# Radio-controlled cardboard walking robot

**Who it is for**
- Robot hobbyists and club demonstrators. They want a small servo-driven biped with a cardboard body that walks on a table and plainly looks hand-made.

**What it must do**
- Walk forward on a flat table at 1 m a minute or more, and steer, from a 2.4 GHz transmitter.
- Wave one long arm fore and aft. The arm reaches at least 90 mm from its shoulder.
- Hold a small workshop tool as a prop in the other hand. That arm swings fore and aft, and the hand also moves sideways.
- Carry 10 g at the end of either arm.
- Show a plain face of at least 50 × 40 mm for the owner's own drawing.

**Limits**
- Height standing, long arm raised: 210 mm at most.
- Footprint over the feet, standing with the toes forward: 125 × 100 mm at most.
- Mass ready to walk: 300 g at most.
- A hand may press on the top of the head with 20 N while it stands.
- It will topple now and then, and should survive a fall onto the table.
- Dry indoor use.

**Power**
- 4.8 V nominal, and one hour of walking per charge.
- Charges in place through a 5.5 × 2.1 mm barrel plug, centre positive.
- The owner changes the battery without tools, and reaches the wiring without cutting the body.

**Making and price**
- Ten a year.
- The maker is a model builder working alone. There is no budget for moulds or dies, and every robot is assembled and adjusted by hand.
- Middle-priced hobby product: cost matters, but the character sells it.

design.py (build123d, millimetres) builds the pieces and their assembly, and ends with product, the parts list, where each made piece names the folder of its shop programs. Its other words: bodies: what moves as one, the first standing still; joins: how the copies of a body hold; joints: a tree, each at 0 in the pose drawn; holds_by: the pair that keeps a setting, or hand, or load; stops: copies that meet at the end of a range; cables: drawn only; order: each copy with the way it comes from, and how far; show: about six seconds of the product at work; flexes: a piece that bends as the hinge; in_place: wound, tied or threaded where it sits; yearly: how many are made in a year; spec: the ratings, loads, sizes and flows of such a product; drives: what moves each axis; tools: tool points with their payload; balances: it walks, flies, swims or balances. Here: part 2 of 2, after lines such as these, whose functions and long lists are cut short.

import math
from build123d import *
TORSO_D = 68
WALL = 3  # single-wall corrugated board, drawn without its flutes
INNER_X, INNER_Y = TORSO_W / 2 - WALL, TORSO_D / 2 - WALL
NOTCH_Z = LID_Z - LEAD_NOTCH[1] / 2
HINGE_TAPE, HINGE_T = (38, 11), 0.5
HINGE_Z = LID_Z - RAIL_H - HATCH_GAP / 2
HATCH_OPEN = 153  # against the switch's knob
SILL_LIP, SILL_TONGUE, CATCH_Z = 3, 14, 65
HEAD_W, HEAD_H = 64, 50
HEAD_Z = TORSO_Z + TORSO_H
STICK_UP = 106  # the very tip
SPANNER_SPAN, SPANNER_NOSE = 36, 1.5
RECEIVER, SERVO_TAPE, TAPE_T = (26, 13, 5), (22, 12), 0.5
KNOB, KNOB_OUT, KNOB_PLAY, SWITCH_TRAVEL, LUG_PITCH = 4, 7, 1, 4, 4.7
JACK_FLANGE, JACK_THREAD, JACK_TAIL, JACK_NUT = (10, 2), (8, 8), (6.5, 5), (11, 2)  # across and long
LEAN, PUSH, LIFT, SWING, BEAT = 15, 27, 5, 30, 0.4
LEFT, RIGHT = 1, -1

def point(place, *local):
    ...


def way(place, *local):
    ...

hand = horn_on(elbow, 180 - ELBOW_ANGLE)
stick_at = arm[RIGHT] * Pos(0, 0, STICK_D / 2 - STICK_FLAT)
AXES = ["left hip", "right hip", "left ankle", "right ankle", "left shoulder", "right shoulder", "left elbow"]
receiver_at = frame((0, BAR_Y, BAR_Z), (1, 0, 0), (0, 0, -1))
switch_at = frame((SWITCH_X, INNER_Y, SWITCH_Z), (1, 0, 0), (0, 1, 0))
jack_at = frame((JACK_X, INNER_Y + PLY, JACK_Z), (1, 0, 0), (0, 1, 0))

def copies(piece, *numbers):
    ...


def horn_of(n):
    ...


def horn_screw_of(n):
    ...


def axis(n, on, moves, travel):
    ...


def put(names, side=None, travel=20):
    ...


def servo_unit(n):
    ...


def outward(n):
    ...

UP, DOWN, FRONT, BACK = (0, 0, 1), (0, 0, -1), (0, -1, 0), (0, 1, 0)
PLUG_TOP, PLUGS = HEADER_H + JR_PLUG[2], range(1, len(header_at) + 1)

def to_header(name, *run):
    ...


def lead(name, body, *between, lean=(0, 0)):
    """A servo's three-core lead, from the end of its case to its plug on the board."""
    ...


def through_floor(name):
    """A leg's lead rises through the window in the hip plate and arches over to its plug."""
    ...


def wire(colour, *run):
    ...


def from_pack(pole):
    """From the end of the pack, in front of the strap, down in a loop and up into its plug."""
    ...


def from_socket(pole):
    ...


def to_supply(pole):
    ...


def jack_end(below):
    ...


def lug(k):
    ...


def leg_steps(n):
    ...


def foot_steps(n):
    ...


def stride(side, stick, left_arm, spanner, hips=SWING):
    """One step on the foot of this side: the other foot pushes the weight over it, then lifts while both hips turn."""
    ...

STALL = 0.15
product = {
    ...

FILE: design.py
    "joints": [
        # The hips have their whole range when both turn the same way; 18 degrees apart the feet meet, so the controller keeps them within 10
        axis(1, "torso", "left leg", [-30, 30]),
        axis(2, "torso", "right leg", [-30, 30]),
        axis(3, "left leg", "left foot", [-35, 30]),
        axis(4, "right leg", "right foot", [-30, 35]),
        # A horn fits its spline within 9 degrees, so the shoulders keep 10 of the servo's 90 at each end for the trim
        axis(5, "torso", "left arm", [-80, 80]),
        axis(6, "torso", "right arm", [-80, 80]),
        # The elbow has less on the side of the head; its horn goes on one tooth outward, in the middle of this range
        axis(7, "left arm", "left hand", [-90, 45]),
        {"name": "hatch", "type": "hinge", "on": "torso", "moves": "hatch", "at": (0, TORSO_D / 2 + HINGE_T / 2, HINGE_Z), "axis": (1, 0, 0), "range": [0, HATCH_OPEN],
         "flexes": "Hinge tape-1", "holds_by": ["Magnet-5", "Magnet-6"]},  # the magnets hold it shut; it stays open with the robot laid on its face
        {"name": "power", "type": "slide", "on": "torso", "moves": "slider", "at": point(switch_at, 0, 0, 0), "axis": (-1, 0, 0), "range": [0, SWITCH_TRAVEL],
         "holds_by": ["Switch slider-1", "Switch body-1"]},
    ],
    "stops": [
        {"joint": "hatch", "at": 0, "between": ["Hatch-1", "Torso side-1"]},
        {"joint": "hatch", "at": HATCH_OPEN, "between": ["Hatch-1", "Switch slider-1"]},
        *[{"joint": "power", "at": at, "between": ["Switch slider-1", "Switch body-1"]} for at in (0, SWITCH_TRAVEL)],
    ],
    "drives": [{"joint": name, "by": servo_unit(n), "rated": 0.06, "peak": STALL, "speed": 500} for n, name in enumerate(AXES, 1)],
    "tools": [
        {"on": "Stick-1", "at": point(stick_at, STICK_UP, 0, 0), "payload_kg": 0.01},
        {"on": "Spanner-1", "at": point(hand, SPANNER_SPAN, 0, 0), "payload_kg": 0.01},
    ],
    "balances": True,
    # Rails: 4.8 V from the NiMH pack, through its own fuse and its inline plug to the slide switch, which cuts all drives. Switched on, it
    #        feeds J9 and the fuse F1; switched off, the pack lies on the charge socket (pin plus; NiMH charger, 0.4 A) and needn't come out.
    #        Walking takes 0.7 A; with 0.45 ohm in pack, fuses and leads, seven stalled servos take 3 A, which plugs, switch and tracks bear.
    #        The fuses guard against a short, and F1 with the diode D2 against a reversed supply; a stall doesn't trip them.
    #        3.3 V, 10 mA, from the regulator U1, for the controller U2.
    # Each servo has its own bridge and potentiometer, and takes 4.8 V (0.1 A walking, 0.6 A stalled) and its pulses, through 1k, by its lead:
    # J1 right shoulder, J3 right hip, J4 left ankle, J5 right ankle, J6 left hip, J7 left elbow, J8 left shoulder.
    # Their current returns through the shunt R12, where one stall shows as 30 mV. After 2 s at 0.4 A over what the motion takes, U2 stops
    # all pulses, and the servos go limp until it is switched off and on.
    # The button SW1, held at switching on, centres all servos; pressed later, it stores the transmitter's trims as the seven zeros.
    # The leads of the legs and the elbow hang in loops that outlast each range; a tie inside the torso takes their pull.
    # The receiver takes 4.8 V, 30 mA, from J2 and returns its PPM signal there; a divider brings 3.3 to 5.6 V down to 2.1 to 3.6.
    "cables": [
        lead("left hip", "left leg", ["left leg", (13, 13, 40.5), (-0.6, 0.1, 1)], ["left leg", (9, 12.3, 45.2), (-0.7, -0.3, 0.65)], *through_floor("left hip")),
        lead("right hip", "right leg", ["right leg", (-13, 13, 40.5), (0.6, 0.1, 1)], ["right leg", (-9, 12.3, 45.2), (0.7, -0.3, 0.65)], *through_floor("right hip")),
        lead("left ankle", "left foot", ["left leg", (1, 17, 15), (-0.2, 0.9, 0.6)], ["torso", (0, 26, 31), UP], ["torso", (-1.5, 12, 47), (0, -1, 0.6)], *through_floor("left ankle")),
        lead("right ankle", "right foot", ["right leg", (-0.5, 13.5, 15), (0.5, 0.5, 0.7)], ["torso", (8.5, 25, 34), UP], ["torso", (2.5, 12, 49), (-0.3, -0.9, 0.5)], *through_floor("right ankle")),
        lead("left shoulder", "torso", ["torso", (21.8, -6.3, 100.2), (-0.4, -0.9, -0.1)]),
        lead("right shoulder", "torso", ["torso", (-21.8, -6.3, 100.2), (0.4, -0.9, -0.1)]),
        lead("left elbow", "left arm", ["left arm", (58.5, 13, 112), (-0.15, 1, -0.25)], ["torso", (51, 20, 106.5), (-1, 0, -0.45)], ["torso", (44.2, 13, 104), (0, -1, 0)], ["torso", (44, 7, 104.5), (-0.05, -1, 0.05)],
             ["torso", (INNER_X + WALL + 1, 0, NOTCH_Z), (-1, 0, 0)], ["torso", (INNER_X - 2 * WALL, 0, NOTCH_Z), (-1, 0, 0)], ["torso", (15, -5.5, NOTCH_Z - 2), (-0.5, -0.8, -0.4)], lean=(-0.5, -1.3)),
        to_header("receiver", ["torso", point(receiver_at, -0.45 * RECEIVER[0], RECEIVER[1] / 2, TAPE_T + RECEIVER[2] / 2), FRONT], ["torso", (-12.5, -5.5, 97.3), FRONT]),
        wire("red", *from_pack(1)),
        wire("black", *from_pack(-1)),
        wire("red", *from_socket(1), ((-28, 22, 103.5), (0.4, -1, 0.1)), ((-24.5, 17.3, 97), (0, 0.1, -1)), ((-19, 19, 92), (1, 0.2, 0)), ((-6, 23, 93.5), (1, 0.1, 0.1)), (lug(0), UP)),
        wire("black", *from_socket(-1), ((-22.5, 26, 103.5), (1, 0, 0)), ((-18, 26, 99), DOWN), ((-13, 26, 94), (1, 0, 0)), ((20.5, 23.5, 93), (1, 0, 0)),
             (point(jack_at, 0, JACK_TAIL[0] / 2, -JACK_THREAD[1] - JACK_TAIL[1] / 2), UP)),
        wire("red", (lug(1), DOWN), ((9.5, 21, 96), (1, -0.3, 0)), ((19, 18.5, 99.5), (1, 0, 0.3)), (jack_end(0), (0.7, 0.7, 0))),
        wire("red", (lug(-1), DOWN), ((-3, 16.5, 93.5), (0.4, -0.9, -0.1)), ((8.5, 2, 93.5), (0.3, -1, 0.2)), ((10, -12, 97), (0, -1, 0.1)), ((13.5, -22.5, 95.5), (0.5, -0.8, -0.5)), *to_supply(1)),
        wire("black", (jack_end(2), FRONT), ((20, 12, 95), (-0.8, -0.6, -0.3)), ((12, 2, 94.5), (-0.4, -1, 0.3)), ((10, -12, 99), (0, -1, 0.1)), ((15, -22, 97.5), (0.6, -0.7, -0.5)), *to_supply(-1)),
    ],
    "order": [
        # The board snaps onto the bare hip plate
        put(["Hip plate-1"]),
        put(copies("Hip horn", 1, 2), DOWN),
        put(copies("Hip screw", *range(1, 9)), UP),
        put(copies("Spacer", 1, 2, 3, 4), UP),
        {"group": "controller", "steps": [put(["Controller board-1"]), put([*copies("Servo header", *PLUGS), "Supply header-1"], UP)]},
        put(["@controller"], UP),
        put(copies("Shoulder mount", 1, 2), UP),
        put(["Torso side-1"], (1, 0, 0)),
        put(["Torso side-2"], (-1, 0, 0)),
        {"group": "sill", "steps": [put(["Sill-1"]), put(["Magnet-5"], BACK)]},
        put(["@sill"], BACK),
        {"group": "back", "steps": [put(["Back rail-1"]), put(["Switch body-1", "Switch slider-1"], FRONT), put(copies("Switch screw", 1, 2), BACK),
                                    put(["Charge socket-1"], BACK), put(["Socket nut-1"], FRONT)]},
        put(["@back"], BACK),
        {"group": "bar", "steps": [put(["Lid bar-1"]), put(copies("Magnet", 1, 2), UP), put(["Servo tape-1"], DOWN), put(["Receiver-1"], DOWN)]},
        put(["@bar"], UP),
        put(servo_unit(5), outward(5), 30),
        put(servo_unit(6), outward(6), 30),
        {"put": ["Battery-1"], "path": [(0, 0, SILL_LIP + 0.5), (0, 30, 0)]},
        {"put": ["Battery strap-1"], "in_place": "tied"},
        {"group": "inline plug", "steps": [put(["Power socket-1"]), put(["Power plug-1"], DOWN)]},
        put(["@inline plug"], UP, 40),
        # With top and front open, all seven servos are plugged in and centred by the button; every horn then goes on at its nearest tooth
        put([*copies("Servo plug", *PLUGS), "Supply plug-1"], UP, 40),
        {"group": "left leg", "steps": leg_steps(1)},
        put(["@left leg"], DOWN),
        {"group": "right leg", "steps": leg_steps(2)},
        put(["@right leg"], DOWN),
        put([horn_screw_of(1), horn_screw_of(2)], UP, 50),
        {"group": "left foot", "steps": foot_steps(1)},
        put(["@left foot"], BACK, 60),
        {"group": "right foot", "steps": foot_steps(2)},
        put(["@right foot"], BACK, 60),
        put([horn_screw_of(3), horn_screw_of(4)], FRONT),
        {"group": "stick", "steps": [put(["Stick-1"]), put(["Stick plug-1"], way(stick_at, 1, 0, 0)), put([horn_of(6)], way(stick_at, 0, 0, -1)),
                                     put(copies("Stick screw", 1, 2), outward(6)), {"put": ["Stick wrap-1"], "in_place": "wound"}]},
        put(["@stick"], outward(6)),
        put([horn_screw_of(6)], outward(6)),
        {"group": "arm", "steps": [put([horn_of(5)]), put(servo_unit(7), outward(5))]},
        put(["@arm"], outward(5)),
        put([horn_screw_of(5)], outward(5)),
        {"group": "hand", "steps": [put([horn_of(7)]), put(["Spanner-1"], outward(7))]},
        put(["@hand"], outward(7)),
        put([horn_screw_of(7)], outward(7)),
        # The zeros are trimmed with the soles flat on the bench, the toes in line and the stick upright
        {"put": ["Cable tie-1", "Elbow tie-1"], "in_place": "tied"},
        put(["Torso front-1"], FRONT),
        {"group": "hatch", "steps": [put(["Hatch-1"]), put(["Magnet-6"], FRONT)]},
        put(["@hatch"], BACK),
        put(["Hinge tape-1"], BACK),
        # The upper bar is laid on its pegs and the lid is glued on it there, so that it fits; from then on they lift off as one
        {"group": "top bar", "steps": [put(["Lid bar-2"]), put(copies("Magnet", 3, 4), DOWN)]},
        {"group": "head", "steps": [put(["Lid-1"]), put(["Head tray-1"], UP), put(["Head hood-1"], UP, 55)]},
        put(["@top bar"], UP),
        put(["@head"], UP),
    ],
    "show": [
        {"move": {"power": SWITCH_TRAVEL}, "seconds": BEAT},
        *stride(LEFT, 25, -35, -45),
        *stride(RIGHT, -70, 60, 0),
        *stride(LEFT, 25, -35, -70),
        *stride(RIGHT, -80, 60, 10),
        *stride(LEFT, 25, -35, -45),
        *stride(RIGHT, -70, 60, 0),
        *stride(LEFT, 0, 0, 0, hips=0),
        {"move": {name: 0 for name in AXES}, "seconds": BEAT},
    ],
    "spec": {
        "grams": 250,
        "volts": 4.8,
        "run_hours": 1,
        # a hand that presses the lid home, and each servo stalled
        "loads": [{"on": "Head hood-1", "newtons": 20, "way": DOWN, "at": (0, 0, HEAD_Z + HEAD_H)}, *[{"joint": name, "newton_metres": STALL} for name in AXES]],
    },
}
